**Robotic welding cell for truck axle housings**

**Who and why**
- Axle makers weld banjo housings by hand, with uneven seams and too few welders. They want a ready-to-anchor cell: a six-axis welding arm and a one-axis positioner that turns the work.
- The arm must be our own make, so that one firm services everything. Bought drives and components are fine.

**The work**
- Housing: 1,610 mm long, 110 kg. Box section 130 wide × 160 high, round ends 130 mm, banjo 555 mm across, with a neck 440 mm across that reaches 150 mm below the axis.
- Seams: the ring round the banjo's opening, and the spindle joints 670 mm each side of the middle.

**Targets**
- Work load 500 kg on top of the fixture, centred up to 150 mm off the turning axis
- Half a turn within 5 s
- 10 kg at the tool flange, torch included
- Flange returns to a taught point within ±0.1 mm
- 250 A at 60% duty
- Work axis 900 to 1,150 mm above the floor for loading by hoist
- Torch cleaned without a person entering

**Site**
- Fixed equipment within 3.3 × 3.0 m, without the arm's sweep
- Under 2,000 kg, without floor or work
- Concrete floor, 400 V three-phase, spatter and grinding dust; controls sealed to IP54
- Two-channel emergency stops at the desk and at the positioner
- The site supplies fence, gate and wire drum

**Business**
- 40 cells a year, middle price class
- We cut, fold, weld, turn, mill, grind and paint. Suppliers offer castings, forgings, gears, mouldings, extrusions, springs, heat treatment, plating and electronics.

## Design

**What has to be turned, and what has to reach it**

The positioner sets the scale. I expect table, hangers and fixture to weigh about 650 kg, so with 500 kg of work some 1,150 kg turns. A single overhung faceplate would leave the floor open, but with the load's centre 0.92 m out its bearings would see 1,150 × 9.81 × 0.92 = 10.4 kN m. A headstock and tailstock share the weight instead, about 5.6 kN each.

The work lies on a table hung below the axis. With the table's top on the axis, the work's centre would stand 232 mm above it: 500 × 9.81 × 0.232 = 1,138 N m. Dropping the top 110 mm brings that to 122 mm and 598 N m. At the brief's 150 mm it is 736 N m. The table's own weight hangs below the axis and gives about 500 N m: it works against a load above the axis, but adds at right angles to one beside it. The two clamps and their posts stand on the loader's side and add some 30 N m to a load there, which makes √((736 + 30)² + 500²) = 915 N m. The axis is 890 mm above the floor, which puts the housing's axis at 1,012 mm.

The arm stands 1,500 mm behind the axis on a 690 mm pedestal, with its shoulder at 1,140 mm. Its wrist centre reaches 150 + 600 + √(640² + 200²) = 1,421 mm. A spindle joint is √(670² + 1,500²) = 1,643 mm from the arm's first axis, so an upright torch can't get there. The torch leans in, its wire tip 600 mm beyond the wrist centre, and the table turns the seam toward the arm. A longer arm would lean the torch less, but it would use up what the shoulder drive has in hand.

**Seven drives**

All motors are bought servos with brakes and absolute encoders. I count 80% efficiency for cycloidal reducers and about 70% for hypoid sets.

- Table: 9.5 N m × 155.75 × 0.8 = 1,184 N m, capped by the reducer at 980. It needs about 915.
- J2, at full stretch, with estimated link masses: (16 × 0.30 + 20 × 0.68 + 4 × 0.44 + 11 × 1.03 + 3 × 1.29 + 10 × 1.37) × 9.81 ≈ 480 N m, and about 5 more because the torch's own centre lies some 0.17 m beyond the flange. It has 4.8 × 141 × 0.8 = 540.
- J3 carries about 155 N m of the same load and has 2.4 × 120 × 0.8 = 230.
- J1 lifts nothing. About 65 kg m² brought to 210°/s in 0.3 s takes some 800 N m; its peak is 1,350.
- J4 and J5: the torch's 2.7 kg act 0.27 m from J5, and the other 7.3 kg at the flange, 0.1 m from it: (2.7 × 0.27 + 7.3 × 0.1) × 9.81 = 14.3 N m against 53 and 25. J6 holds a 2.7 kg torch offset by at most 50 mm, 1.3 N m against 19.

J1, J3 and the table have hollow reducers, driven through spur gears by a motor beside the axis; J2's motor lies on its axis. The cycloidal reducers' own main bearings carry turret, arm and headstock spindle, and their moment ratings have to be confirmed with the supplier. The pedestal is a 200 × 200 × 8 tube: J2's peak of 1,375 N m over a section modulus of about 360 cm³ is 3.8 MPa.

**A hose pack through the wrist**

A hose pack outside the forearm is easier to change, but it would catch on clamps and jaws. I run it through a hollow J4 shaft, along the forearm, across J5 and out through a 40 mm flange bore. That pushes the wrist motors back into the forearm. Spur gears, long shafts and hypoid sets drive J5 and J6, and a lapped mitre pair takes J6 round the corner. Its 0.04 mm of backlash at 36 mm radius is 0.06 mm at the torch's 50 mm offset. Shims set every hypoid and mitre mesh.

The motors' cables and the welding harness are separate, so the part that wears can be changed alone. Both rise through J1 with slack to twist in. The feeder hangs behind J3. Current returns through table and faceplate to two brushes, 125 A each against a rating of 200 A.

**Cast arm, welded positioner**

At 40 a year, die-casting tools never pay, and milling hollow links from solid wastes most of the block. Turret, upper arm, elbow, forearm and wrist are sand cast in A356, heat treated to T6 and milled at their seats; they need draft, and upper arm and forearm need cores. The base is grey iron. Steel rings spread the screws' load where the upper arm meets its two reducers.

Bed, columns and table are S235 tube and cut plate, welded. The spur gears are 16MnCr5, hobbed, carburised and ground; shafts are mostly C45.

**Lining up what won't fit on the mill**

Bed and table are too long to machine after welding. Columns and table therefore stand on 3 mm chocks, ground to the thickness and slope that bring both spindles into line. Only then are dowel holes drilled and reamed through both bolted plates. The tail bearing is spherical, so it accepts tilt, and it floats 4 mm each way. A 1,740 mm table that warms by 50 K grows 1 mm.

**Holding a rough housing**

Two vees under the round ends give the axis. Three jaws on the neck give the position along it; a fourth would leave one jaw loose on a neck that isn't round. Two toggle clamps of 3.4 kN hold the work down over jack screws. Upside down, 500 kg pulls 4.9 kN against their 6.8 kN. That is a margin of only 1.4, and at 135° it is gone: the vees' 45° flanks turn the pull into 4.9 × √2 = 6.9 kN, less whatever the jaws bear. If one clamp springs open, the other's 3.4 kN can't hold the load. Before release, a bolted strap must be added beside each clamp, strong enough for the full 6.9 kN and fastened before the work is turned over, which lengthens every loading. Where its posts stand, and how it comes clear of the work for the hoist, have still to be worked out.

**Stops that are spent**

J1 ends on a steel tooth, J2 on polyurethane blocks. The tooth takes J1's 1,350 / 0.146 = 9.2 kN and yields at 23 kN. J2's peak and the arm's weight put (1,375 + 485) / 0.116 = 16 kN on a block of 44 × 42 mm, 8.7 MPa, to be confirmed for its grade. A full-speed crash bends the tooth or spoils a block, which is then renewed. I prefer that to a cracked casting.

**Building and servicing it**

Bed first, levelled on jack screws and anchored; then headstock, tailstock and table, lined up and dowelled. The arm is built from the wrist inward, joined to turret and base, wired, and lifted on to its pedestal as one. Cleaner, power source and desk follow. The arm's grease nipples are reachable from outside, the table's behind the headstock's hatches, and the table's motor comes out through a bolted door.

**Check against the brief**

- 500 kg at 150 mm: not shown yet. About 915 of 980 N m leaves 7% on estimated weights; the table's moment must be worked out from the finished pieces, and cut by a counterweight if it is higher. Reducer bearings to be confirmed. Holding it upside down with one clamp open: missed; at 135° on both: not shown.
- Half a turn: met, 3.6 s at 50°/s and about 4 s with ramps.
- 10 kg at the flange: met by the drives, J2 being the tightest at 485 of 540 N m; reducer bearings to be confirmed.
- ±0.1 mm: to be tested.
- Ring seam: to be tested, above all on its far side, where the table must be tilted toward the arm.
- Spindle joints: missed as a full circle in one loading. The underside is only 167 mm above the table's top, too little for a 500 mm torch to stand square to it. That arc needs a second loading or hand welding until the table's top is opened under both joints, so that the torch can come through it with the work upside down. That must be done before release, and the arm's reach, the room beside the end rests and the stiffness that the table loses have to be worked out for it. The model still lacks both these openings and the straps beside the toggle clamps.
- 250 A at 60%: conductors and brushes are sized for it; heating to be tested.
- Loading height: met, 1,012 mm.
- Torch cleaning: met, by a cleaner with reamer, sprayer and wire shear within the arm's reach; the taught programme lowers the nozzle 37 mm into its vice.
- Footprint: met, about 2.92 × 2.62 m over buttons and floor pads.
- Mass: met by estimate, 1,680 kg.
- 400 V: met. Two-channel stops: met, on the desk and on the tailstock's outer end.
- Concrete floor: anchors are drawn; their hold must be worked out for the buyer's slab.
- IP54: gasket, filter fan and sealed cable entry are there; to be tested. So are the arm's seals and the slip plate's guard, against spatter and dust.
- Price class: not costed; that must be done before release.

Weak spots still open: at the ends of J5's travel the hose pack bends to about 30 mm radius and wire feeds badly, so seams should be taught near straight, and trials must set J5's limit for welding. J3's range depends on J2's, and the controller must limit them together; J3 to J6 and the table have no hard stops of their own, so their limits must be safety-rated. In a forward J2 crash with J1 turned 20° to 50°, the upper arm can touch the plugs on the base, which need a guard or another place. A hard knock could still slip a joint at the table's chocks; the grip of bolts and dowels there has to be worked out.

design.py (build123d, millimetres) builds the pieces and their assembly, and ends with product, the parts list, where each made piece names the folder of its shop programs. Its other words: bodies: what moves as one, the first standing still; joins: how the copies of a body hold; joints: a tree, each at 0 in the pose drawn; stops: copies that meet at the end of a range; loops: pins that close a linkage; couples: gears, screws, belts and cables; springs: their two ends; order: each copy with the way it comes from, and how far; show: about six seconds of the product at work; stands: false if it is held, hung or bolted down; mounted: what a wall, door or bench holds; carries: the load of its use; yearly: how many are made in a year; spec: the ratings, loads, sizes and flows of such a product; drives: what moves each axis; tools: tool points with their payload; harnesses: wires and cables with their ends, holds and runs, cut to length; tolerances: datums, sizes and fits that matter, by piece. Part 1 of 6:

FILE: design.py
"""Robotic welding cell for banjo axle housings: a six-axis hollow-wrist arm on a pedestal and a one-axis positioner."""

import math
from collections import namedtuple
from functools import cache

from build123d import *


# ---------------------------------------------------------------- standards
PITCH = {3: 0.5, 4: 0.7, 5: 0.8, 6: 1, 8: 1.25, 10: 1.5, 12: 1.75, 16: 2, 20: 2.5}
TAP_DRILL = {3: 2.5, 4: 3.3, 5: 4.2, 6: 5, 8: 6.8, 10: 8.5, 12: 10.2, 16: 14}
CLEAR = {3: 3.4, 4: 4.5, 5: 5.5, 6: 6.6, 8: 9, 10: 11, 12: 13.5, 16: 18, 20: 22}
COUNTERBORE = {4: 7.8, 5: 9.8, 6: 11, 8: 15, 10: 18, 12: 20, 16: 28}
CAP_HEAD = {3: (5.5, 2.5), 4: (7, 3), 5: (8.5, 4), 6: (10, 5), 8: (13, 6), 10: (16, 8), 12: (18, 10), 16: (24, 14)}  # ISO 4762: head, key
BUTTON_HEAD = {3: (5.7, 2), 4: (7.6, 2.5), 5: (9.5, 3), 6: (10.5, 4), 8: (14, 5)}  # ISO 7380: head, key
HEX_HEAD = {8: (13, 5.3), 12: (18, 7.5), 16: (24, 10), 20: (30, 12.5)}  # ISO 4017: across flats, height
END_WASHER = {5: (5.3, 20, 1.5), 6: (6.4, 18, 1.5), 8: (8.4, 30, 1.5)}
LEAD_IN = 0.5
SPIGOT_PLAY, CASE_PLAY, SEAT_GRIP = 0.04, 0.15, 0.01
NIP, SEALANT = 0.2, 0.1  # the gap under a flange that clamps a bearing ring, and the gap that sealant fills
BLOCK_DOWEL, GEAR_PIN = (6, 12), (4, 10)  # ISO 2338 m6, in holes reamed H7
# The reducers' carriers and the torch's mount are centred by a pilot and clocked by a diamond pin, whose two lands face along the bolt circle.
# Its p6 shank is pressed to the floor of a blind H7 hole in the mating piece; its head slides into the bought unit
DOWEL, MOUNT_PIN = (10, 24, 13), (4, 11, 6)  # diameter, length, length of the shank
DIAMOND_GRIP, DIAMOND_PLAY = 0.02, 0.05  # the shank over the diameter, and the head under it
DIAMOND_LAND, DIAMOND_RELIEF = 0.3, 30  # a land's share of the diameter, and the angle of the flats
LOCK_NUT = {5: (8, 4.7, 6.2), 6: (10, 5.2, 7)}  # ISO 7040: across flats, hexagon, height
RING_SEAT = {2: (5.6, 1.55), 1.5: (4.2, 1.15)}  # an O-ring's cord: the recess round a spigot that squeezes it 23%, over the diameter and deep
DRAFT = math.tan(math.radians(1.5))

Bolts = namedtuple("Bolts", "m pcd count start", defaults=[0])
Spur = namedtuple("Spur", "module teeth width")
SpringPin = namedtuple("SpringPin", "d length wall taper slot")  # as fitted in its hole
Blank = namedtuple("Blank", "flat t bends place base")

# ---------------------------------------------------------------- the arm's axes: x forward, y to its left, z up
SHOULDER_X, SHOULDER_Z = 150, 450
UPPER_ARM, ELBOW_OFFSET, FOREARM, WRIST = 600, 200, 640, 100
POSE_J2, POSE_J3, POSE_J5 = 8, 23, 12

# ---------------------------------------------------------------- bought drives
Servo = namedtuple("Servo", "side flange body cap spigot spigot_h bolts shaft shaft_l key end_screw cord")
SERVO_130 = Servo(130, 12, 128, 42, 110, 5, Bolts(8, 145, 4, 45), 22, 44, 6, 8, 2)
SERVO_80 = Servo(80, 8, 96, 24, 70, 3, Bolts(5, 90, 4, 45), 16, 32, 5, 5, 1.5)
SERVO_80S = Servo(80, 8, 78, 36, 70, 3, Bolts(5, 90, 4, 45), 14, 25, 5, 0, 1.5)
SERVO_60 = Servo(60, 7, 76, 22, 50, 3, Bolts(4, 70, 4, 45), 11, 31, 4, 5, 1.5)
KEY_RISE = {3: 1.4, 4: 1.8, 5: 2.3, 6: 2.8}  # DIN 6885 keyway depth in the hub


def ring_seat(spigot, cord):
    return (spigot + RING_SEAT[cord][0], RING_SEAT[cord][1])


def motor_seat(servo):
    return [ring_seat(servo.spigot, servo.cord), (servo.spigot, servo.spigot_h + 1)]


# A reducer's case seats on z = 0 with the motor toward +z; its carrier's face lies at z = -length.
# Fresh grease enters on the motor's side, and drives the old through discs and main bearings to an outlet beside the output seal, which lies at an angle on the case.
Reducer = namedtuple("Reducer", "d case_h spigot spigot_h case_bolts length carrier pilot out_bolts bore tube tube_h gear_z gear_pilot gear_bolts motor_z outlet")
REDUCER_L = Reducer(246, 42, 200, 8, Bolts(10, 222, 8, 22.5), 45, 186, 90, Bolts(12, 140, 6), 48, 55, 60, 28, 66, Bolts(5, 84, 6), 72, 90)
REDUCER_J2 = Reducer(170, 30, 132, 8, Bolts(8, 151, 12), 45, 128, 50, Bolts(12, 92, 6), 0, 0, 0, 0, 0, None, 45, 45)
REDUCER_J3 = Reducer(160, 30, 126, 8, Bolts(6, 144, 8, 22.5), 42, 120, 60, Bolts(10, 90, 6), 34, 38, 42, 16, 46, Bolts(4, 59, 4), 48, 45)
CASE_GRIP, PILOT_H, GREASE_PLUG = 20, 4, (8, 1, 8)  # the plug: thread, pitch, length
J1_PINION, J1_WHEEL = Spur(2, 26, 20), Spur(2, 84, 18)
TABLE_PINION, TABLE_WHEEL = Spur(2, 21, 20), Spur(2, 89, 18)
J3_PINION, J3_WHEEL = Spur(1.5, 21, 14), Spur(1.5, 63, 12)
WRIST_PINION, WRIST_WHEEL = Spur(1, 22, 10), Spur(1, 28, 9)
RATIO_L, RATIO_J2, RATIO_J3, RATIO_J4, RATIO_J5, RATIO_J6 = 36.75, 141, 40, 60, 45, 36
CENTRES_L = J1_PINION.module * (J1_PINION.teeth + J1_WHEEL.teeth) / 2
CENTRES_J3 = J3_PINION.module * (J3_PINION.teeth + J3_WHEEL.teeth) / 2
BACKLASH = 0.06  # a module
MITRE_MODULE, MITRE_TEETH, MITRE_TOE, MITRE_BACKLASH = 2, 36, 0.82, 0.02  # lapped and shimmed to 0.04 mm, which is 0.06 mm at the wire tip
# bearings and lip seals: bore, outside, width
J4_BEARING, J5_BEARING, J6_BEARING, TAIL_BEARING = (60, 78, 10), (40, 65, 10), (50, 65, 7), (60, 110, 34)
SHAFT_BEARING, HYPOID_BEARING, PINION_BEARING = (10, 19, 5), (12, 28, 8), (25, 42, 13)
CROSS_BEARING, COVER_BEARING = (15, 32, 13), (15, 32, 9)
TUBE_SEAL_L, TUBE_SEAL_J3 = (55, 70, 8), (38, 50, 7)
J4_FRONT_SEAL, J4_REAR_SEAL, J5_SEAL, J6_SEAL, J6_REAR_SEAL = (70, 90, 8), (50, 65, 8), (45, 58, 5), (55, 68, 6), (45, 52, 4)
# a ground shim, picked at assembly, sets each hypoid and mitre gear in its mesh: bore and outside
SHIMS, SHIM_T = {12: 17, 15: 20, 25: 30, 40: 48, 46: 52, 56: 66}, 0.5
SLOTTED_NUTS = {"Tail lock nut": (60, 2, 80, 11, 72), "J4 lock nut": (55, 2, 75, 11, 67),  # thread, pitch, outside, height, face
                "J6 lock nut": (50, 1, 61, 7, 55), "Pinion lock nut": (12, 1, 22, 4, 17), "J4 pinion nut": (25, 1.5, 38, 7, 32)}

# ---------------------------------------------------------------- base; a stepped bore is a list of (diameter, depth)
BASE_FOOT, BASE_FOOT_H, BASE_BOLTS, BASE_TOP, BASE_CEILING = 283, 20, 250, 225, 203
BASE_PANEL_X, PANEL_Z, PANEL_SIZE, PANEL_WINDOW, PANEL_T = 122, 120, (186, 166), (160, 136), 4
PANEL_SCREWS = (172, 152)
BASE_JACKS, CROWN_JACKS = (190, 262), Bolts(8, 168, 12, 15)  # jacking threads, which also hold it on the mill
BASE_EARTH, EARTH_SPOT = (-BASE_JACKS[0] / 2, -BASE_JACKS[1] / 2), 17  # one of them is spot-faced for the earth lead
BASE_BORE = [(REDUCER_L.pilot, PILOT_H + 1), (60, 28)]
# J1's end stop: a hardened pin under the turret meets the padded tooth of a plate on the base's back, 1.3 degrees past its range. The tooth bears the
# drive's 9 kN; in a crash it yields at 23 kN, takes 350 J in 23 of the 45 degrees that it can bend before the pin rides over, and is renewed
STOP_PAD_X, STOP_T, STOP_SCREWS = -127, 30, [(y, z) for y in (-28, 28) for z in (150, 183)]
STOP_DOG, STOP_PIN, STOP_PIN_DEPTH = (146, 0), (20, 70), 46
STOP_PIN_BORE = [(STOP_PIN[0] - 0.04, STOP_PIN_DEPTH)]
STOP_PLATE, STOP_BUFFER = [(44, 135), (44, 198), (19, 198), (9, 208), (9, 267)], (STOP_T, 20, 3)  # half outline; pad
STOP_CORNER, STOP_SEAT_Z, STOP_SEAT = 4, 180, (120, 100)
SIGNAL_SOCKET_AT, POWER_SOCKET_AT, BATTERY_AT, WELD_SOCKET_AT, GAS_AT = (-52, 34), (58, 2), (-38, -36), (8, 44), (24, -34)  # on the plate
FEEDER_SOCKET_AT = (-18, 12)

# ---------------------------------------------------------------- turret
TURRET_Z = BASE_TOP + REDUCER_L.length
DECK_Z = TURRET_Z + REDUCER_L.motor_z
J1_MOTOR_ANGLE = 155
J1_MOTOR = (CENTRES_L * math.cos(math.radians(J1_MOTOR_ANGLE)), CENTRES_L * math.sin(math.radians(J1_MOTOR_ANGLE)))
SHOULDER = (SHOULDER_X, SHOULDER_Z)
CHEEK_Y, CHEEK_R, MOTOR_RECESS = -REDUCER_J2.motor_z, 105, 180
J1_CHAMBER = [(REDUCER_L.spigot, 9), (186, 49), (TUBE_SEAL_L[1], 57), (58, 73)]
J1_MOTOR_BORE = [*motor_seat(SERVO_130), (62, 46.5), (22, 50.5)]
J2_BORE, J2_MOTOR_BORE = [(REDUCER_J2.spigot, 9), (100, 40)], motor_seat(SERVO_130)
TURRET_BRACKET_SCREWS, DECK_CLIP_SCREWS = [(-76, -50), (10, -62)], [(-6, -91), (-70, -91)]
TURRET_CLAMPS = (2, 5)  # these of the reducer's threads are drilled through the skirt, and hold it on the mill
# J2's end stops: 2 degrees past its range, a lug on the upper arm meets a polyurethane block on either flank of a ledge on the cheek.
# A block halts the loaded arm from full speed and stretch, and is renewed after such a crash; the lug's root is blended into a foot that joins the hub
J2_RANGE, LUG_CIRCLE, LUG_ANGLE, LUG_W, CHEEK_LUG_Y, ARM_LUG_Y = (-90, 160), 116, 105, 56, -90, -47
J2_OVERRUN, J2_BUFFER, J2_BUFFER_Y = 2, (44, 42, 40), -68  # along the radius, along the axis, thick
LUG_FOOT_Y, LUG_BLEND = -95, 8
J2_FACE_D, LEDGE_ROOT = 186, [(6, 326, 4), (128, 296, 6)]
J1_GREASE, J2_GREASE = [(15, 75)], (SHOULDER_Z + CHEEK_R - 4, [(SHOULDER_X - 10, -14)])  # inlets, across from the reducers' outlets

# ---------------------------------------------------------------- upper arm: z from J2 to J3; rows are (z, y0, y1, x0, x1, outer bevel, inner bevel)
ARM_LOW_Y, ARM_PARTING, ARM_OUTER_Y = CHEEK_Y - REDUCER_J2.length, -128, -168
ARM_ROWS = [(0, -137, -94, -84, 84, 4, 6), (100, -152, -95, -78, 78, 10, 12), (245, -168, -112, -63, 63, 12, 11),
            (470, -168, -112, -59, 59, 12, 11), (535, -168, -108, -64, 64, 12, 10), (600, -154, -107, -69, 69, 10, 6)]
ARM_ROOM = [(120, -144, -107, -66, 66, 8, 8), (245, -159, -120, -54, 54, 8, 4), (505, -159, -120, -50, 50, 8, 4)]
ARM_HUB_R, ARM_HEAD_R, ARM_LOW_SEAT, ARM_TOP_SEAT = 92, 78, -115, -124
ARM_SEAT_D, ARM_RECESS_FLOOR = 118, ARM_PARTING - 2
# steel rings spread the carriers' screws over the casting: at J2, 50 kN a screw press it with 100 MPa and hold 2070 N m by friction
CLAMP_RING = (116, 66, 6)
ARM_WINDOWS, ARM_WINDOW_D = [(0, 315), (0, 425)], 44
ARM_CLAMPS = [(25, 108), *ARM_WINDOWS]  # holes that hold it on the mill and vent its hollow
ARM_PLATE, ARM_PLATE_Z, ARM_PLATE_SCREWS = (72, 236), 370, (48, 210)
ARM_EARTH = (0, ARM_PLATE_SCREWS[1] / 2)

# ---------------------------------------------------------------- elbow: origin on J3, x along the forearm; rows are (x, y0, y1, z0, z1, outer bevel, inner bevel, blend)
ELBOW_Y, ELBOW_DRUM_R = -60, 82
ARM_TOP_Y, J3_MOTOR_Y = ELBOW_Y - REDUCER_J3.length, ELBOW_Y + REDUCER_J3.motor_z
ELBOW_REAR, ELBOW_FRONT, ELBOW_PARTING = 2, 132, J3_MOTOR_Y + 3
# a round gear case rises into a hipped crown, and tapers to the forearm's flange
ELBOW_ROWS = [(-5, -73, 73, 127, 273, 42, 42, 44), (24, -75, 75, 125, 275, 43, 43, 44), (31, -75, 76, 124, 279, 41, 44, 34), (44, -75, 77, 124, 303, 32, 50, 16),
              (100, -69, 72, 134, 303, 27, 45, 16), (139, -56, 56, 144, 256, 32, 32, 30)]
ELBOW_WEB = [(0, 0, ELBOW_DRUM_R), (114, 152, 14), (14, 160, 12), (-10, 130, -12), (-38, 106, 12)]  # from the J3 drum up to the gear case
ELBOW_POCKET, J4_CAP_SEAT = (62, 100, 262, 286, 9), (156, 17)  # lightens the crown; the cap's spot face and its depth
J3_MOTOR_SEAT = ((20, 15), (220, 210))  # middle and size in x and z
TOP_SEAT_Z, TOP_SEAT_AT = 300, (72, -8)
TOP_SEAT_SCREWS = [(TOP_SEAT_AT[0] + x, TOP_SEAT_AT[1] + y) for x in (-18, 18) for y in (-18, 18)]
J4_AXIS, J4_MOTOR, J4_MOTOR_Y, J4_BOSS = (0, ELBOW_OFFSET), (32, ELBOW_OFFSET - 20), 120, (46, 20)  # the boss: half width, corner
J3_CHAMBER = [(REDUCER_J3.spigot, 9), (104, 31), (TUBE_SEAL_J3[1], 38), (41, 52)]
PINION_TOP, PINION_NIP = 36, 0.05  # its bearing's depth under the J4 motor's flange, and the gap that the ground sleeve leaves under that flange
PINION_SHOULDER, PINION_THREAD = PINION_TOP + PINION_BEARING[2], (*SLOTTED_NUTS["J4 pinion nut"][:2], 9 - PINION_TOP, -1 - PINION_TOP)
J3_MOTOR_BORE, J4_MOTOR_BORE = [*motor_seat(SERVO_80), (40, 38)], [*motor_seat(SERVO_80S), (PINION_BEARING[1], PINION_SHOULDER - PINION_NIP), (36, PINION_SHOULDER + 7), (27, PINION_SHOULDER + 29)]
J4_CAP_RING = (124, 1.5)
J4_GEAR_X, J4_HUB_X, J4_BEARINGS_X = 42, 22, (64, 112)
J4_REAR_BORE = [ring_seat(*J4_CAP_RING), (J4_CAP_RING[0], J4_BEARINGS_X[0] - ELBOW_REAR), (J4_BEARING[1] - SEAT_GRIP, J4_BEARINGS_X[0] + J4_BEARING[2] - ELBOW_REAR)]
J4_FRONT_BORE = [(J4_FRONT_SEAL[1], 8), (J4_BEARING[1] - SEAT_GRIP, 20), (72, 59)]
J4_CAP_BOLTS, J4_FLANGE_BOLTS = Bolts(4, 137, 8), Bolts(6, 96, 8, 22.5)
# the J3 motor's cover is folded from sheet: the corners of its roof, front and floor in x and z, its depth and its gauge
MOTOR_COVER, MOTOR_COVER_DEPTH, MOTOR_COVER_T = [(-20, 108), (96, 108), (54, -34), (-20, -34)], 126, 1.5
COVER_TABS = [(1, 20, 128), (2, 14, 66)]  # the wall that carries a tab, and from where to where along it
COVER_TAB_W, COVER_TAB_SCREW, COVER_GAP = 16, 10, 0.4
COVER_LIP = 12  # the floor's rear edge is turned down, so that the harness's J3 loop rides on the round of the bend
COVER_PORTS = [(0, 76, 62, 42), (1, 50, 100, 26)]  # cooling ports: wall, along it, over the seat, diameter
COVER_SLOT = (0, 62, 102, 72, 6)  # wall, along it, over the seat, length, width
ELBOW_BRACKET_T, ELBOW_BRACKET_SCREWS = 6, [(-57, 33), (-66, 0), (-57, -33)]  # behind the J3 motor
J3_GREASE, J4_GREASE = [(-30, -30)], (-72, [(30, 189), (30, 219)])  # one of a pair comes out to vent while the other is filled
# turned pieces are outlines of (radius, z); z is the forearm's x
J4_SHAFT = [(23, -6), (25, -6), (25, 8), (27.5, 8), (27.5, 22.5), (26, 22.5), (26, 26), (27.99, 26), (27.99, 65), (30, 65), (30, 122), (33, 122), (33, 123.5),
            (35, 123.5), (35, 134), (56, 134), (56, 145), (29.98, 145), (29.98, 149), (21, 149), (21, -2)]
J4_THREAD, J4_KEY = (55, 2, 8, 22.5), (6, 36, 45)  # diameter, pitch, from, to; width, length, middle: 75 MPa on the key's flank at 150 N m
J4_CAP_FLANGE = ELBOW_REAR - 5.5
J4_CAP = [(26.5, -8), (42, -8), (62, J4_CAP_FLANGE), (73, J4_CAP_FLANGE), (73, ELBOW_REAR), (61.92, ELBOW_REAR), (61.92, 8), (32.5, 8), (32.5, -3), (26.5, -3)]

# ---------------------------------------------------------------- forearm: origin on J4 over J3; rows are (x, y0, y1, z0, z1, outer bevel, inner bevel)
FOREARM_ROOT, FOREARM_PARTING, COVER_Y, HEAD_Y, HEAD_R = 145, -80, -104, -51, 52
FOREARM_ROWS = [(139, -107, 38, -65, 65, 3, 26), (240, -107, 38, -78, 78, 3, 36), (400, -107, 36, -78, 78, 3, 36), (420, -107, 30, -70, 70, 3, 34)]
FOREARM_NOSE = [(420, -107, -14, -70, 70, 3, 14), (465, -107, -16, -52, 52, 3, 14), (510, -107, -16, -52, 52, 3, 14), (548, -107, -54, -52, 52, 3, 6), (640, -107, -54, -51, 51, 3, 6)]
CABLE_ROOM = [(172, -23, 29, -56, 56, 6, 24), (240, -23, 29, -67, 67, 6, 31), (404, -23, 26, -66, 66, 6, 30)]
CABLE_WAY, BAY_FLOOR, BLOCK_FLOOR = 46, -33, -68
HEAD_BORE = [(83, 37 + NIP), (J5_BEARING[1], 47), (J5_SEAL[1], 57)]
# the wrist's drive train; gear plate and pinion block are the bulkheads of its two grease chambers
WRIST_MOTORS, WRIST_SHAFTS = [(-65, 33), (-65, -33)], [(-85, 18), (-85, -18)]  # (y, z) for J5 and J6
GEAR_PLATE_X, GEAR_PLATE_T, GEAR_PLATE_W, GEAR_PLATE_R, GEAR_PLATE_FLOOR = 360, 20, 143, 9.5, BAY_FLOOR + 1
BLOCK_X, BLOCK_L, BLOCK_W, BLOCK_R, TRAIN_TOP = 556, 38, 82, 8, -98
REAR_SEAM, FRONT_SEAM = GEAR_PLATE_X + GEAR_PLATE_T / 2, BLOCK_X + BLOCK_L / 2  # the covers meet over the bulkheads
GEAR_PLATE_SCREWS, BLOCK_SCREWS = [(REAR_SEAM, z) for z in (51, -51)], [(FRONT_SEAM + x, z) for x in (-6, 6) for z in (34.5, -34.5)]
BLOCK_DOWELS = [(562, 0), (584, 0)]
REAR_COVER = [(165, 64), (240, 76), (REAR_SEAM - SEALANT, 76)]  # half outlines
FRONT_COVER = [(REAR_SEAM + SEALANT, 76), (400, 76), (465, 50.5), (FRONT_SEAM - SEALANT, 50.5)]
REAR_COVER_SCREWS = [(x, s * z) for x, z in ((174, 45), (232, 66), (REAR_SEAM - 5, 36)) for s in (1, -1)]
FRONT_COVER_SCREWS = [(x, s * z) for x, z in ((REAR_SEAM + 5, 36), (410, 58), (460, 45), (510, 45), (560, 45)) for s in (1, -1)]
HEAD_COVER_BOLTS, HEAD_COVER_T, COVER_T = Bolts(4, 92, 6), 12, 3
HEAD_COVER = [(FOREARM, 0, HEAD_R - 0.5), *((FRONT_SEAM + SEALANT + 4, z, 4) for z in (47, -47))]
HEAD_COVER_SPIGOT, HEAD_COVER_RECESS = (HEAD_BORE[0][0] - SPIGOT_PLAY, 4), [(COVER_BEARING[1], 9.5), (26, 14)]
SPUR_GREASE, HEAD_GREASE = [(410, 22), (410, -22)], [(FOREARM, 34), (FOREARM, -34)]
FOREARM_PILOT = [(60, 5)]
FOREARM_EYE = (74, (345, -10))  # the spot-faced thread for a lifting eye
FOREARM_POCKETS = [("J5 cable window", -21, (222, 22), (70, 36), 10, 14), ("J6 cable window", -21, (222, -22), (70, 36), 10, 14),  # floor, middle, size, corner, height
                   ("pinion block seat", BLOCK_FLOOR, (FRONT_SEAM, 0), (BLOCK_L + 2 * SEALANT, BLOCK_W + 2 * SEALANT), BLOCK_R + SEALANT, BLOCK_FLOOR - COVER_Y),
                   ("gear plate seat", GEAR_PLATE_FLOOR, (REAR_SEAM, 0), (GEAR_PLATE_T + 2 * SEALANT, GEAR_PLATE_W + 2 * SEALANT), GEAR_PLATE_R + SEALANT, GEAR_PLATE_FLOOR - COVER_Y)]
DRIVE_SHAFT_X, DRIVE_SHAFT_L, WHEEL_X, COUPLING_X, PINS_X = 375, 156.5, 380, 517, (397, 524, 540)
HYPOID_HEADS, HYPOID_THREAD = [(603.5, 6.5), (619.5, 5.5)], (12, 1, 548, BLOCK_X + 1)
COUPLING = [(5, 0), (8, 0), (8, 30), (5, 30)]
DRIVE_SHAFT = [(0, 0), (4.99, 0), (4.99, DRIVE_SHAFT_L), (0, DRIVE_SHAFT_L)]
WRIST_WHEEL_BLANK = [(5, 0), (6.5, 0), (6.5, 2), (15, 2), (15, 11), (8, 11), (8, 23), (5, 23)]
# ISO 8752 spring pins join wheel, drive shaft, coupling and hypoid pinion
SPRING_PIN = SpringPin(3, 16, 0.6, 0.6, 0.36)
WRIST_WASHER = (5.3, 15, 1)  # ISO 7093, on the wrist's pinions: it stays inside their root circle, clear of the wheels
# the hypoid pinion's bearings alone locate each drive shaft; its rear bearing is bonded to it against the wheel's hub, and slides in the gear plate
FLOAT_PLAY, SHAFT_FLOAT = 0.01, 1
WRIST_MOTOR_BORE, SHAFT_SEAT = [*motor_seat(SERVO_60), (26, GEAR_PLATE_T)], [(SHAFT_BEARING[1] + FLOAT_PLAY, SHAFT_BEARING[2] + SHAFT_FLOAT)]
HYPOID_SEAT = [(HYPOID_BEARING[1] - SEAT_GRIP, HYPOID_BEARING[2]), (23, BLOCK_L)]  # back to back; J5's peak thrust of 3.4 kN is 0.7 of their static rating
RETAINER, RETAINER_BOLTS, J5_RING_BOLTS, J5_RING_PINS = (81, 57, 3), Bolts(3, 72, 8), Bolts(4, 32, 6), Bolts(4, 32, 3, 30)

# ---------------------------------------------------------------- wrist: origin on J5
WRIST_R, WRIST_SIDE, WRIST_FRONT, WRIST_INNER = 50, -42, 58, 23
WRIST_SIDE_BORE, WRIST_FRONT_BORE = [(77, 14.5)], [(77, 30.5), (J6_REAR_SEAL[1], 30.5 + J6_REAR_SEAL[2]), (46, 38)]
# grease goes in behind the front seal, through both bearings and the mitre gears, and out of the wrist body: y and x of each nipple
J6_INLET, J6_VENT, INLET_D = (43, 83.5), (WRIST_R, 47), 2.4
HUB_SCREWS = [(43.5 * math.cos(math.radians(a)), 43.5 * math.sin(math.radians(a))) for a in (45, 99, 153, 207, 261, 315)]
J6_BOLTS, TOOL_BOLTS = Bolts(4, 87, 6, 30), Bolts(4, 56, 6)
# whichever shim is picked, the J5 ring gear's web stays 0.5 off the hub's end and its teeth 1 under the J6 pinion's shank
HUB_END, J5_WEB, J5_TEETH = 69.8, 70.5, 76
J5_HUB = [(16.01, 40), (38.48, 40), (38.48, 42), (49, 42), (49, 49.5), (22.5, 49.5), (22.5, 57), (20, 57), (20, HUB_END), (12, HUB_END), (12, 53), (16.01, 53)]
# the J6 ring gear lies between the cross shaft's bearings; 55 N m put 2.6 and 2.1 kN on them and 92 MPa on the key
CROSS_BEARINGS_Z, J6_BEARINGS_Z = (40, 100), (58, 76)
# the cover bearing slides on to its seat, is bonded once the mesh is shimmed, and is clamped against the ring gear by the end washer
COVER_SEAT, COVER_SEAT_Z = 7.49, CROSS_BEARINGS_Z[1] - 0.5
CROSS_SHAFT = [(0, 28.5), (17, 28.5), (17, 34), (7.505, 34), (7.505, COVER_SEAT_Z - 1), (COVER_SEAT, COVER_SEAT_Z), (COVER_SEAT, 108.5), (0, 108.5)]
# four ISO 8752 spring pins, slots along their circle, join the hardened mitre gear to the collar without play, and give where the holes differ
CROSS_KEY, CROSS_PINS, MITRE_PIN = (5, 45, 76.5), Bolts(4, 26, 4, 45), SpringPin(4, 10, 0.8, 0.75, 0.48)
J6_HOUSING = [(32.495, 55), (38.48, 55), (38.48, 58), (49, 58), (49, 66), (43, 66), (43, 90), (34, 90), (34, 84), (32.495, 84), (32.495, 76), (30, 76), (30, 65), (32.495, 65)]
# the flange's mitre gear slides over a key against its shim, where the mesh's thrust holds it, and is bonded once the backlash is right;
# 55 N m shear the key with 60 MPa
MITRE_SEAT, MITRE_KEY, J6_THREAD = 22.99, (3, 14, 40), (50, 1, 49, 55.5)
# its rear lip runs in the wrist body's seal, and keeps the hose pack off the mitre gears
TOOL_FLANGE = [(20, 23), (22.5, 23), (22.5, 30), (MITRE_SEAT, 31), (MITRE_SEAT, 49), (25, 49), (25, 55.5), (24.2, 55.5), (24.2, 58.5), (25, 58.5), (25, 83),
               (27.5, 83), (27.5, 91), (35, 91), (35, WRIST), (20, WRIST)]
# each pair of angular bearings is locked up on a spacer between its inner rings, which is ground to give the preload: bore, outside, length
SPACERS = {"J4": (60.1, 66, J4_BEARINGS_X[1] - J4_BEARINGS_X[0] - J4_BEARING[2]), "J6": (50.1, 55, J6_BEARINGS_Z[1] - J6_BEARINGS_Z[0] - J6_BEARING[2]),
           "Hypoid": (12.1, 17, BLOCK_L - 2 * HYPOID_BEARING[2])}
PINION_SLEEVE = (39, 41.9, 0, PINION_TOP - SERVO_80S.spigot_h)  # bore, outside, from, to

# ---------------------------------------------------------------- harness brackets and the encoder board
BRACKET_T, CLIP_TAB = 3, 10  # a P-clip's screw stands this far from its bundle
BOARD, BOARD_AT, BOARD_SCREWS, STANDOFF_H = (78, 48, 1.6), (-36, -40), (69, 39), 12
BATTERY_SCREWS, BATTERY_LEAD_AT = [(-66, -32), (-10, -32)], (-38, -11)
SIGNAL_SOCKET, POWER_SOCKET = (40, 62, 30), (34, 124, 26)
BACK_WALL, BASE_WALL = ((-111, -3), (-95, BASE_CEILING - 2)), 9  # the inside of the base's back wall in x and z
TRAY_Z, TRAY_SCREWS = 12, (62, 60)  # the cable tray over the foot's face; its screws beside the middle and up along the wall
# The wire feeder hangs behind the J3 drum and feeds upward, into one bend that leads to the hollow J4 shaft: a housing for four 30 mm rolls, with the
# worm gear motor beside it. Its origin lies on J3, and its x along the wire, at FEEDER_TILT to the forearm
FEEDER_TILT, FEEDER_X, FEEDER_Y, FEEDER_Z = 76, (-212, -72), (-88, J3_MOTOR_Y), (58, 146)
FEEDER_NOSE, FEEDER_INLET, WIRE_LINE, FEEDER_PORTS_Z = -45, -237, (-50, 100), 132
FEEDER_MOTOR, FEEDER_MOTOR_Z, FEEDER_SCREWS = (56, 112), 36, [(x, z) for x in (-90, -190) for z in (74, 128)]
ELBOW_BRACKET = [(52, 140), (-204, 140), (-204, 62), (-110, 62), (-56, 32), (32, 54), (52, 98)]

# ---------------------------------------------------------------- torch: z from the tool flange
TORCH_LENGTH, TORCH_OFFSET, TORCH_BEND, STICK_OUT = 500, 50, 22, 15
INSULATOR = [(20, 0), (35.03, 0), (35.03, -4), (45, -4), (45, 6), (22.98, 6), (22.98, 9), (20, 9)]
TORCH_ADAPTER = [(23, 6), (46, 6), (46, 34), (29.98, 34), (29.98, 37), (20, 37), (20, 9.5), (23, 9.5)]
MOUNT_BOLTS, TOOL_SEAT, BUSH_RIM = Bolts(5, 78, 4, 45), 20, 1.5
TOOL_PIN, TOOL_PIN_AT, MOUNT_PIN_AT = (4, 16), (0, TOOL_BOLTS.pcd / 2), (0, MOUNT_BOLTS.pcd / 2)  # on the bolt circles, as in ISO 9409-1

# ---------------------------------------------------------------- the cell: origin under the table's middle; heights count from the slab's top
SLAB, SLAB_CORNER, SLAB_GRAMS = (3800, 4440, 200), (-1825, -1448), 8100000
ROBOT_AT, POST_AT, SOURCE_AT, DESK_AT = (0, 1500), (-1058, 1510), (1185, 860), (1250, 1920)
PEDESTAL_H, PEDESTAL_TUBE, PEDESTAL_FOOT, PEDESTAL_TOP, PEDESTAL_T, PEDESTAL_ANCHORS = 690, (200, 200, 8, 16), 400, 300, 25, 330
POST_H, POST_TUBE, POST_FOOT, POST_TOP, POST_T, POST_ANCHORS, CLEANER_SCREWS = 912, (50, 50, 4, 6), 200, (165, 125), 10, 150, (148, 90)
SOURCE = (700, 400, 650)
DESK_D, DESK_W, DESK_H, DESK_TOP, DESK_KNEE, DESK_T, DESK_LIP = 285, 516, 1227, 146, 1004, 2, 50

BED_X0, BED_X1, BED_W, RAIL, RAIL_Z = -1365, 1510, 620, (100, 100, 5, 10), 40
RAIL_Y, BED_TOP = (BED_W - RAIL[0]) / 2, RAIL_Z + RAIL[1]
CROSS_TUBE, CROSS_X = (60, 80, 4, 6), [-1325, -1005, -310, 1055, 1470]
FEET_X, PACKERS_X, FOOT, PAD_T, FOOT_BOLT_X, FOOT_Y = [-1297, -1010, -310, 1055, 1450], [-693, -428, 294], (110, 180, 15), 20, 32, 315
ANCHOR_Y = 370
JACK_PLATE = (40, 0, 10)  # under each foot that has no floor pad, a disc spreads the jack screw's thrust over the concrete
SEAT_T, COLUMN_FOOT_T, COLUMN_BOLT_Y = 20, 20, 287
# Bed and table are too large for the mill. Both columns and the table stand on chocks, which are ground to the thickness and slope that bring both
# spindles into line within 0.1. Only then is each dowel hole drilled from the solid and reamed, through both bolted plates at once; the chocks clear the dowels
CHOCK_T, COLUMN_DOWEL_X, LEDGE_DOWELS_Y, LONG_DOWEL = 3, 50, (-100, 100), (10, 40)
COLUMN_Z = BED_TOP + SEAT_T + CHOCK_T + COLUMN_FOOT_T
AXIS_Z = 890

TAIL_X, TAIL_TUBE, TAIL_TOP, TAIL_LID = -1155, (300, 300, 10, 20), 1065, (316, 20)
TAIL_FOOT_X, TAIL_FOOT_L, TAIL_BOLTS_X, TAIL_GUSSET = -1170, 390, (-160, 0, 160), (125, 260, 15)
TAIL_BOLTS, SPINDLE_BOLTS, TAIL_BORE = Bolts(10, 172, 6), Bolts(12, 116, 6), 135
TAIL_HOUSING = [(48, -42), (67.45, -42), (67.45, 0), (100, 0), (100, 20), (55.015, 20), (55.015, -28), (48, -28)]  # G7: the bearing floats 4 each way
TAIL_CAP = [(36.5, 14), (54.93, 14), (54.93, 20), (100, 20), (100, 28), (36.5, 28)]
TAIL_SPINDLE = [(0, -39), (30, -39), (30, -25), (28.5, -25), (28.5, -21.5), (30, -21.5), (30, 10), (36, 10), (36, 40), (75, 40), (75, 55), (39.98, 55), (39.98, 67), (0, 67)]
TAIL_THREAD = (60, 2, -39, -25)
POINTER, POINTER_T, POINTER_SCREWS = [(115, 10), (180, 10), (202, 1)], 3, [(125, 0), (143, 0)]  # half outline, from the lid's middle
ZERO_MARK = (4.5, (0, TAIL_TOP + POINTER_T / 2 - AXIS_Z))  # a hole in the tail faceplate stands at the pointer when the table is level
STATION_AT, STATION_SCREWS = (10, 900), [(-24, -24), (24, 24)]  # the loader's stop button, on the side of the tailstock that faces away from the arm

HEAD_X, HEAD_L, HEAD_W, HEAD_H, HEAD_ROOF, HEAD_KNEE, HEAD_T, WALL_T = 1037, 433, 520, 987, 318, 712, 10, 20
HEAD_FOOT_X, HEAD_FOOT_L, HEAD_BOLTS_X = 1267.5, 485, (-210, 0, 210)
HEAD_INNER = HEAD_W - 2 * HEAD_T
WALL_FACE, WALL_BACK, WALL_SEAT_D = -1, WALL_T - 1, REDUCER_L.d + 4  # from the reducer's seat, which is milled into the wall
SLOPE_L = math.hypot(HEAD_L - HEAD_T - HEAD_ROOF, HEAD_H - HEAD_T - HEAD_KNEE)
SIDE_HATCH, SIDE_HATCH_AT, SLOPE_HATCH, DOOR, ROOF_HATCH, ROOF_HATCH_X, HATCH_T, HATCH_LAP = (245, 140), (225, 112), (430, 236), (450, 640), 165, 153, 3, 22
VENTS, VENT, VENT_PITCH, VENT_Y = 26, (130, 10), 20, 98
LUG_Y = 168
GUARD, GUARD_DEPTH, GUARD_T, GUARD_LIP = (400, 580), 110, 2, 25
DRAIN_PIPE_L, DRAIN_HOLE = 90, 18
BRUSHES = [(76, 132), (76, -132)]  # below and beside the axis
# with its cap off, a brush draws out backward into the headstock, behind the sloped hatch
# the cap's screws lie sunk 7 under its top, so the lug of a worn-out brush lands on laminate and the arc goes out
BRUSH_HOLE, BRUSH_CAP, BRUSH_CAP_SCREWS, BRUSH_CAP_GRIP, BRUSH_WEAR = 42, (94, 48, 20), [(-32, 0), (32, 0)], 5.5, 25
BRUSH_HOLDER = [(16.15, -72), (24, -72), (24, WALL_FACE), (BRUSH_HOLE / 2 + 0.03, WALL_FACE), (BRUSH_HOLE / 2 + 0.03, WALL_BACK - 0.5), (16.15, WALL_BACK - 0.5)]
BRUSH_END = WALL_BACK + BRUSH_CAP[2] + BRUSH_WEAR
BRUSH = [(0, -81), (16, -81), (16, -31), (7, -31), (7, BRUSH_END), (0, BRUSH_END)]
BRUSH_SPRING = dict(wire=1.8, outer=18.6, active_coils=11, free_length=89, fitted_length=WALL_BACK - BRUSH[2][1])  # 80 N new and 29 N worn out
GEAR_CASE, GEAR_CASE_X, GEAR_CASE_SCREWS = (290, 210), 40, [(-88, 88), (-88, -88), (168, 88), (168, -88)]
CASE_NOSE, CASE_STEP = REDUCER_L.spigot_h + 0.5, REDUCER_L.spigot_h + 3  # its spigot shares the reducer's bore, with an O-ring on its nose
GEAR_CASE_BORE, TABLE_GREASE = [(d, depth - CASE_NOSE) for d, depth in J1_CHAMBER[1:]], [(-45, -55)]
CASE_TOP, CASE_SEAT_W, CASE_RELIEF = REDUCER_L.motor_z + 1, 140, (14, 6, 118)  # the reliefs sink the heads of the screws that hold it on the mill
HEAD_SOCKETS = [(300, 110), (230, 110), (130, 110)]  # motor, encoder, weld return on the far side
HEAD_EARTH = (375, 70)
HEAD_CLIPS = {"drive": (12, (250, 330)), "return": (26, (110, 330))}  # bundle and place on the far side

FACEPLATE_X, FACEPLATE_T, HEAD_PLATE_D, TAIL_PLATE_D, PLUG_D = 920, 30, 360, 400, 80
DROP_BOLTS, PLUG_BOLTS, SLIP_BOLTS = Bolts(12, 320, 8, 22.5), Bolts(6, 100, 4, 45), Bolts(5, 240, 6, 30)
SLIP_PLATE = (350, 220, 6)
HEAD_SPACER = [(24, -99), (39.98, -99), (39.98, -87), (88, -87), (88, -45), (45, -45), (45, -50), (24, -50)]
CENTRE_PLUG = [(24, 0), (39.98, 0), (39.98, 47), (58, 47), (58, 59), (24, 59)]
DROP_W, DROP_T, DROP_UP, DROP_DOWN, DROP_CORNER, CENTRE_DISC = 440, 25, 220, 270 + CHOCK_T, 60, (250, 10)
TABLE, TABLE_Z, TABLE_TUBE, TABLE_RAIL_Y, TABLE_CROSS_X = (1740, 620, 20), 780, (50, 100, 4, 8), 232, [-835, -380, 380, 835]
TABLE_EYES, WORK_CLAMP_THREAD, TABLE_CAP_T = (1650, 380), (-795, -190), 5  # threads for lifting eyes, and one for a work lead
LEDGE, TABLE_PAD, LEDGE_BOLT_X, LEDGE_BOLTS_Y = (140, 440, 25), (115, 500, 15), 780, (-150, -50, 50, 150)
RING, RING_BOLTS, JAW_ANGLES = (650, 380, 80), Bolts(12, 440, 4, 45), (-12, 108, 228)
# The two vees give the housing's axis, and the three jaws its place along that axis. The neck hangs clear of the ring, and the mid rests' jack screws
# are run up under the clamps and locked.
# A stepped jaw slides on the ring, and its apron hangs over the rim: (radius, height, corner) round its side
JAW_NOSE, JAW_WAIST, JAW_APRON, JAW_DROP, JAW_W = 220, 29.9, (338, 350), 40, 48
JAW_YOKE, YOKE_CORNER = (20, 132, 25), 1.5  # the cross bar on the apron
JAW_SIDE = [(JAW_NOSE, 0, 1), (JAW_APRON[0], 0, 7.5), (JAW_APRON[0], -JAW_DROP, 1), (JAW_APRON[1], -JAW_DROP, 1), (JAW_APRON[1], -3, 7.5), (364, 8, 10), (364, 54, 14), (318, 54, 6),
            (318, JAW_WAIST, 7.5), (266, JAW_WAIST, 7.5), (266, 52, 5), (243, 52, 5), (243, 32, 7.5), (230, 32, 3), (JAW_NOSE, 18, 3)]
# A screw sunk in the yoke draws the jaw in, and a spring round it opens the jaw 12 mm. Two pins in the yoke run in the ring's rim, and a shoulder screw
# in a slot of the waist keeps the jaw down
JAW_SCREW_Z, JAW_SCREW_GRIP, JAW_THREAD_DEPTH = JAW_YOKE[2] / 2 - JAW_DROP, 8, 36
JAW_GUIDE, JAW_GUIDE_Y, JAW_GUIDE_HOLE, YOKE_SCREW_Y, YOKE_SCREW_GRIP = (12, 80), 52, (12.2, 44), 17.5, 13
HOLD_DOWN, HOLD_DOWN_R, JAW_SLOT, JAW_TRAVEL = (10, 30, 8, 13, 16, 7), 297, 10.4, (-3, 12)  # ISO 7379: shoulder, thread and head, each across and long
JAW_SPRING = dict(wire=1.4, outer=18, active_coils=3, free_length=29, fitted_length=JAW_APRON[0] - RING[0] / 2)  # 46 N shut and 11 N open
END_REST, END_REST_X, MID_REST, MID_REST_X, REST_T, REST_BOLT_Y = (176, 190), 722, (164, 148), 488, 80, 55
REST_DOWEL_Y, REST_NOTCH, JACK_Y = 25, (124, 126), 30  # width and floor of the notch for the jack screws
CLAMP_POST, CLAMP_POST_Y, CLAMP_PAD = (70, 70, 285), -135, (86, 150, 20)

# A toggle clamp stands on each post: y toward the work, z from the post's top. Shut, its knee lies 0.8 past the line from the handle's pin to the link's,
# and the handle rests on the base; open, the bar leans back 7 degrees past upright.
BAR_PIN, HANDLE_PIN, KNEE_PIN, LINK_PIN = (22, 42), (22, 66), (-5, 39), (-26, 20)
CLAMP_EYE, CLAMP_RIVET, CLAMP_WEB, CLAMP_CHEEK, CLAMP_PLAY = 8, 8, 10, 4, 0.1
CLAMP_FOOT, CLAMP_SCREWS, CLAMP_REACH, CLAMP_SPINDLE_Y, CLAMP_GRIP = (62, 68, 4), (42, 44), 116, 98, (-146, -72)
AXLE_Z, AXLE_L, AXLE_TUBE, AXLE_BOX, BANJO_D, BANJO_NECK, NECK_DEPTH = 232, 1610, 130, (130, 160), 555, 440, 150  # its height counts from the table
AXLE_HOLLOW, BANJO_BORE = (106, 112), 464
AXLE_SEAMS, SPINDLE_SEAM_X, SEAM_GAP = (205, 385, 585), 670, 4  # the open joints between its pressings and to its spindles


# ================================================================ places and features
WAYS = {"+X": (1, 0, 0), "-X": (-1, 0, 0), "+Y": (0, 1, 0), "-Y": (0, -1, 0), "+Z": (0, 0, 1), "-Z": (0, 0, -1)}
UP = (Align.CENTER, Align.CENTER, Align.MIN)


def at(way, level, point=(0, 0)):
    """A place on a face that looks along way; point holds the two other coordinates in the order x, y, z."""
    origin = list(point)
    origin.insert("XYZ".index(way[1]), level)
    return Location(Plane(tuple(origin), x_dir=(0, 1, 0) if way[1] == "X" else (1, 0, 0), z_dir=WAYS[way]))


def on(way, level, points):
    return [at(way, level, point) for point in points]


def polar(radius, angle, centre=(0, 0)):
    return (centre[0] + radius * math.cos(math.radians(angle)), centre[1] + radius * math.sin(math.radians(angle)))


def circle(bolts, centre=(0, 0), turn=0):
    return [polar(bolts.pcd / 2, bolts.start + turn + 360 * k / bolts.count, centre) for k in range(bolts.count)]


def dowel_spot(reducer, centre=(0, 0)):
    """The dowel that clocks a reducer's carrier lies between two of its bolts."""
    return polar(reducer.out_bolts.pcd / 2, 90, centre)


def corners(width, height, centre=(0, 0)):
    return [(centre[0] + a * width / 2, centre[1] + b * height / 2) for a, b in ((-1, -1), (1, -1), (1, 1), (-1, 1))]


def both_halves(half):
    return [(x, -y) for x, y in half] + half[::-1]


def spun(outline):
    """The solid of an outline of (radius, z) about z."""
    return Solid.revolve(Face(Wire.make_polygon([(r, 0, z) for r, z in outline])), 360, Axis.Z)


def broken(outline, size=LEAD_IN):
    """A turned outline, counter-clockwise, with a lead-in on every square outside corner."""
    result = []
    for before, here, after in zip(outline[-1:] + outline[:-1], outline, outline[1:] + outline[:1]):
        a, b = Vector(here) - Vector(before), Vector(after) - Vector(here)
        if here[0] > 0 and a.normalized().cross(b.normalized()).Z > 0.99 and min(a.length, b.length) > 2 * size:
            result += [tuple(Vector(here) - a.normalized() * size)[:2], tuple(Vector(here) + b.normalized() * size)[:2]]
        else:
            result.append(here)
    return result


def revolved(outline, places=(Location(),), mode=Mode.ADD):
    add([place * spun(outline) for place in places], mode=mode)


def tube_outline(bore, outside, z0, z1):
    return [(bore / 2, z0), (outside / 2, z0), (outside / 2, z1), (bore / 2, z1)]


def drilled(places, d, depth):
    revolved(tube_outline(0, d, -depth, 0), places, Mode.SUBTRACT)


def cleared(places, d, height):
    """A counterbore or spot face that rises from its seat."""
    revolved(tube_outline(0, d, 0, height), places, Mode.SUBTRACT)


def tapped(places, m, depth):
    """A blind thread, with its tap drill two pitches deeper."""
    r, floor = TAP_DRILL[m] / 2, -depth - 2 * PITCH[m]
    revolved([(0, floor - r * math.tan(math.radians(20))), (r, floor), (r, -depth), (m / 2, -depth), (m / 2, 0), (0, 0)], places, Mode.SUBTRACT)


def dowelled(places, d, depth, point_angle=140):
    """A blind hole, as for a dowel, that ends in its drill's point."""
    revolved([(0, -depth - d / 2 / math.tan(math.radians(point_angle / 2))), (d / 2, -depth), (d / 2, 0), (0, 0)], places, Mode.SUBTRACT)


def counterbored(seats, m, grip, height):
    drilled(seats, CLEAR[m], grip)
    cleared(seats, COUNTERBORE[m], height)


def countersunk(places, m, depth):
    r, rim = CLEAR[m] / 2, 1.12 * m
    revolved([(0, -depth), (r, -depth), (r, r - rim), (rim, 0), (0, 0)], places, Mode.SUBTRACT)


def bored(place, steps):
    """A stepped bore with a lead-in at its mouth."""
    outline, top = [(0, 0), (steps[0][0] / 2 + LEAD_IN, 0)], -LEAD_IN
    for d, depth in steps:
        outline += [(d / 2, top), (d / 2, -depth)]
        top = -depth
    revolved(outline + [(0, top)], [place], Mode.SUBTRACT)


def faced(place, width, height, stock=12):
    """Machines the stock off a cast face."""
    with Locations(place):
        Box(width, height, stock, align=UP, mode=Mode.SUBTRACT)


def block(x, y, z, mode=Mode.ADD):
    """A box between pairs of coordinates."""
    with Locations((sum(x) / 2, sum(y) / 2, sum(z) / 2)):
        Box(abs(x[1] - x[0]), abs(y[1] - y[0]), abs(z[1] - z[0]), mode=mode)


def rounded(points, radius=0):
    """The face of a polygon with rounded corners."""
    face = Face(Wire.make_polygon([(*point, 0) for point in points]))
    face = face if face.normal_at().Z > 0 else Face(Wire.make_polygon([(*point, 0) for point in points[::-1]]))
    return face.fillet_2d(radius, face.vertices()) if radius else face


def plate(points, thickness, radius=0, z=0, mode=Mode.ADD):
    extrude(Pos(0, 0, z) * rounded(points, radius), thickness, dir=(0, 0, 1), mode=mode)


def pierced(points, d, thickness):
    drilled(on("+Z", thickness, points), d, thickness)


def belt(circles, inset=0):
    """The outline that a belt takes counter-clockwise round circles (a, b, radius); a negative radius is a hollow."""
    wheels = [(Vector(a, b), r - inset) for a, b, r in circles]
    normals = []
    for (p, r), (q, s) in zip(wheels, wheels[1:] + wheels[:1]):
        along, lean = (q - p).normalized(), (r - s) / (q - p).length
        normals.append(along * lean + Vector(along.Y, -along.X) * math.sqrt(1 - lean**2))
    edges = []
    for k, (p, r) in enumerate(wheels):
        (q, s), came, goes = wheels[(k + 1) % len(wheels)], normals[k - 1], normals[k]
        edges += [Edge.make_tangent_arc(p + came * r, Vector(-came.Y, came.X), p + goes * r), Edge.make_line(p + goes * r, q + goes * s)]
    return Wire(edges)


def pad(x0, x1, z0, z1, radius):
    return [(x, z, radius) for x, z in corners(x1 - x0 - 2 * radius, z1 - z0 - 2 * radius, ((x0 + x1) / 2, (z0 + z1) / 2))]


def slab(circles, y0, parting, y1, bevels=(0, 0)):
    """A cast body from y0 to y1 with the outline of a belt in x and z, drafted both ways from the parting."""
    levels = [(parting, 0)]
    for y, bevel, way in ((y0, bevels[0], 1), (y1, bevels[1], -1)):
        lean = abs(y - parting) * DRAFT
        levels += [(y, lean + bevel), (y + way * bevel, lean)] if bevel else [(y, lean)] if lean else []
    return Solid.make_loft([Plane.XZ.offset(-y) * belt(circles, inset) for y, inset in sorted(levels)], ruled=True)


def beam(rows, parting, along="X", blend=4):
    """A cast limb through bevelled sections (station, y0, y1, low, high, bevel at y0, bevel at y1, and a blend if it has its own), drafted both ways from y = parting."""
    wires = []
    for station, y0, y1, low, high, b0, b1, *own in rows:
        side = [(y0, b0 + (parting - y0 - b0) * DRAFT), (y0 + b0, (parting - y0 - b0) * DRAFT), (parting, 0),
                (y1 - b1, (y1 - b1 - parting) * DRAFT), (y1, b1 + (y1 - b1 - parting) * DRAFT)]
        section = [(y, low + lean) for y, lean in side] + [(y, high - lean) for y, lean in side[::-1]]
        face = Face(Wire.make_polygon([(station, y, w) if along == "X" else (w, y, station) for y, w in section]))
        wires.append(face.fillet_2d(own[0] if own else blend, [v for v in face.vertices() if abs(v.Y - parting) > 0.01]).outer_wire())
    return Solid.make_loft(wires, ruled=True)


def box_section(section, length):
    """A hollow section (width, height, wall, corner radius) along z."""
    width, height, wall, radius = section
    plate(corners(width, height), length, radius)
    plate(corners(width - 2 * wall, height - 2 * wall), length, radius - wall, mode=Mode.SUBTRACT)


def allowance(angle, t):
    """The flat length of a bend whose inner radius is 1.5 t."""
    return math.radians(abs(angle)) * (1.5 + 0.43) * t


def deduction(angle, t):
    """How far a bend's line lies short of the corner in which the outside faces meet."""
    return 2.5 * t * math.tan(math.radians(abs(angle) / 2)) - allowance(angle, t) / 2


def folded(flat, t, bends):
    """Folds a blank, outermost bend first. A bend is (from, to, angle); what lies to its left turns up."""
    part = Solid.extrude(flat, (0, 0, t))
    for start, end, angle in bends:
        line, zone = Vector(end) - Vector(start), allowance(angle, t)
        frame = Location(Plane(start, x_dir=line, z_dir=(0, 0, 1))) * Pos(0, -zone / 2)
        local = frame.inverse() * part
        strip = local & Solid.make_box(line.length, zone, t)
        sides, far_edge = (local - strip).solids(), Edge.make_line((0, zone, t / 2), (line.length, zone, t / 2))
        flanges = [side for side in sides if side.distance_to(far_edge) < 1e-3]
        rest, = [side for side in sides if side not in flanges]
        hinge = Axis((0, 0, 2.5 * t if angle > 0 else -1.5 * t), (math.copysign(1, angle), 0, 0))
        knees = [Solid.revolve(face, abs(angle), hinge) for face in strip.faces() if abs(face.center().Y) < 1e-4]
        part = frame * rest.fuse(*knees, *[(Pos(0, -zone) * s).rotate(hinge, abs(angle)) for s in flanges], tol=1e-4).solid()
    return part


def flank(module, teeth, radius, backlash=BACKLASH):
    """Half the angle, in degrees, that an involute tooth of 20 degrees spans at a radius."""
    pitch, alpha = module * teeth / 2, math.radians(20)
    roll = math.acos(min(1, pitch * math.cos(alpha) / radius))
    return math.degrees((math.pi / 2 - backlash) / teeth + math.tan(alpha) - alpha - math.tan(roll) + roll)


def toothed(gear):
    """The face of a spur gear, with a tooth on +x."""
    pitch = gear.module * gear.teeth / 2
    root, tip = pitch - 1.25 * gear.module, pitch + gear.module
    radii = (max(root, pitch * math.cos(math.radians(20))), pitch, tip)
    edges, step, foot = [], 360 / gear.teeth, flank(gear.module, gear.teeth, radii[0])
    for angle in (k * step for k in range(gear.teeth)):
        rising, falling = ([polar(r, angle + side * flank(gear.module, gear.teeth, r)) for r in radii] for side in (-1, 1))
        edges += [Edge.make_three_point_arc(*rising), Edge.make_three_point_arc(rising[2], polar(tip, angle), falling[2]), Edge.make_three_point_arc(*falling),
                  Edge.make_line(polar(root, angle + foot), polar(root, angle + step - foot))]
        if radii[0] > root:
            edges += [Edge.make_line(polar(root, angle - foot), rising[0]), Edge.make_line(falling[0], polar(root, angle + foot))]
    return Face(Wire(edges))


def key_shape(width, length, middle, radius):
    """A DIN 6885 A key as it lies in a shaft along z, on the +x side."""
    outline = Face(belt([(0, (width - length) / 2, width / 2), (0, (length - width) / 2, width / 2)]))
    return Solid.extrude(at("+X", radius - 0.6 * width, (0, middle)) * outline, (width, 0, 0))


def keyway(bore, width, z0, z1):
    block((0, bore / 2 + KEY_RISE[width]), (-width / 2, width / 2), (z0, z1), Mode.SUBTRACT)


# ================================================================ the arm's castings: a skin as poured, then its machining
def octagon(x0, x1, half, bevel, z):
    points = [(x0 + bevel, -half), (x1 - bevel, -half), (x1, bevel - half), (x1, half - bevel), (x1 - bevel, half), (x0 + bevel, half), (x0, half - bevel), (x0, bevel - half)]
    return Pos(0, 0, z) * rounded(points, 12)


@cache
def base_casting():
    with BuildPart() as part:
        loft([Pos(0, 0, z) * rounded(corners(side, side), 18) for z, side in ((-3, BASE_FOOT), (BASE_FOOT_H, BASE_FOOT - 1.2))], ruled=True)
        loft([octagon(-119, 119, 119, 32, 10), octagon(-102, 102, 102, 30, BASE_TOP + 3)], ruled=True)
        loft([Pos(0, 0, z) * rounded([(40, -half), (x, -half), (x, half), (40, half)], 6) for z, x, half in ((10, 129, 103), (208, 125, 99))], ruled=True)
        loft([Pos(0, 0, z) * rounded([(x, -half), (-60, -half), (-60, half), (x, half)], 6) for z, x, half in ((10, -133, 50), (BASE_TOP + 2, -129, 46))], ruled=True)  # rib for the stop
    return part.part


@cache
def base_core():
    with BuildPart() as part:
        loft([octagon(-108, 110, 108, 30, -33), octagon(-111, 113, 111, 30, -3), octagon(-95, 108, 94, 26, BASE_CEILING - 2)], ruled=True)
    return part.part


def make_base():
    with BuildPart() as part:
        add(base_casting())
        add(base_core(), mode=Mode.SUBTRACT)
        faced(at("-Z", 0), 300, 300)
        faced(at("+Z", BASE_TOP), 300, 300)
        faced(at("+X", BASE_PANEL_X, (0, PANEL_Z + 10)), 240, 200)
        extrude(at("+X", BASE_PANEL_X, (0, PANEL_Z)) * rounded(corners(*PANEL_WINDOW), 10), -30, mode=Mode.SUBTRACT)
        tapped(on("+X", BASE_PANEL_X, corners(*PANEL_SCREWS, (0, PANEL_Z))), 5, 8)
        faced(at("-X", STOP_PAD_X, (0, STOP_SEAT_Z)), *STOP_SEAT)
        tapped(on("-X", STOP_PAD_X, STOP_SCREWS), 12, 19)
        drilled([seat * Pos(0, 0, 1) for seat in tray_seats()], CLEAR[5], BASE_WALL + 2)
        cleared([at("+Z", BASE_FOOT_H - 2, BASE_EARTH)], EARTH_SPOT, 3)
        bored(at("+Z", BASE_TOP), BASE_BORE)
        counterbored(on("-Z", BASE_CEILING, circle(REDUCER_L.out_bolts)), 12, 25, 5)
        counterbored(on("+Z", BASE_FOOT_H - 2, corners(BASE_BOLTS, BASE_BOLTS)), 16, 20, 5)
        dowelled([at("+Z", BASE_TOP, dowel_spot(REDUCER_L))], DOWEL[0], DOWEL[2])
        drilled(on("+Z", BASE_FOOT_H, corners(*BASE_JACKS)) + on("+Z", BASE_TOP, circle(CROWN_JACKS)), 8, 25)
    return part.part


def buffer_seats():
    """The drafted flanks of the ledge, at J2's rear and front stop; x runs along the arm's lug."""
    return [Pos(SHOULDER_X, J2_BUFFER_Y, SHOULDER_Z) * Rot(0, limit - side * J2_OVERRUN - LUG_ANGLE, 0)
            * Location(Plane((LUG_CIRCLE, 0, side * (LUG_W / 2 + J2_BUFFER[2])), x_dir=(side, 0, 0), z_dir=(0, -DRAFT, -side))) for limit, side in zip(J2_RANGE, (1, -1))]


def stop_ledge(radius=4):
    spots = [(seat * Pos(end * J2_BUFFER[0] / 2, 0, -J2_BUFFER_Y * DRAFT - radius)).position for seat in buffer_seats() for end in (-1, 1)]
    rear, front = ([(spot.X, spot.Z, radius) for spot in flank] for flank in (spots[:2], spots[2:]))
    return rear + LEDGE_ROOT + front


@cache
def turret_casting():
    with BuildPart() as part:
        revolved([(0, TURRET_Z - 6), (125, TURRET_Z - 6), (125, 316), (107, 334), (0, 334)])
        add(slab(pad(-200, 200, TURRET_Z - 5.5, 333, 6), -130, 0, 130), mode=Mode.INTERSECT)  # draft on both ends
        add(slab([(*SHOULDER, CHEEK_R), (56, 312, 14), (122, 288, 14), (238, 378, 14)], CHEEK_Y + 3, 0, 16, (4, 5)))  # cheek
        add(slab([(80, 290, 12), (125, 288, 12), (198, 345, 12), (80, 345, 12)], -38, 0, 64, (0, 8)))  # chin under the J2 motor
        add(slab(pad(-172, 30, 320, DECK_Z + 5, 6), -23, 0, 115))  # deck
        add(slab(pad(-95, 28, 321, DECK_Z + 6, 6), -102, 0, 10))
        add(slab(pad(-143, -50, 279, 335, 14), -12, 0, 90, (4, 6)))  # lobe round the J1 pinion
        add(slab(pad(100, STOP_DOG[0] + 24, TURRET_Z - 4, 322, 8), -30, 0, 30, (3, 3)))  # boss for J1's stop pin
        revolved([(0, 0), (90, 0), (88, 8), (0, 8)], [at("-Y", CHEEK_Y + 5, SHOULDER)])
        add(slab(stop_ledge(), CHEEK_LUG_Y, 0, 6))
        revolved([(0, -50), (48, -50), (46, 0), (46.2, 3), (86, 3), (87, 17), (0, 17)], [at("+Y", 0, SHOULDER)], Mode.SUBTRACT)
        pocket = [(126, 322, 9), (168, 345, 7), (108, 345, 7)]
        add(slab(pocket, 8, 70, 70), mode=Mode.SUBTRACT)
    return part.part


def turret_clamp_holes():
    return [circle(REDUCER_L.case_bolts, turn=J1_MOTOR_ANGLE)[k] for k in TURRET_CLAMPS]
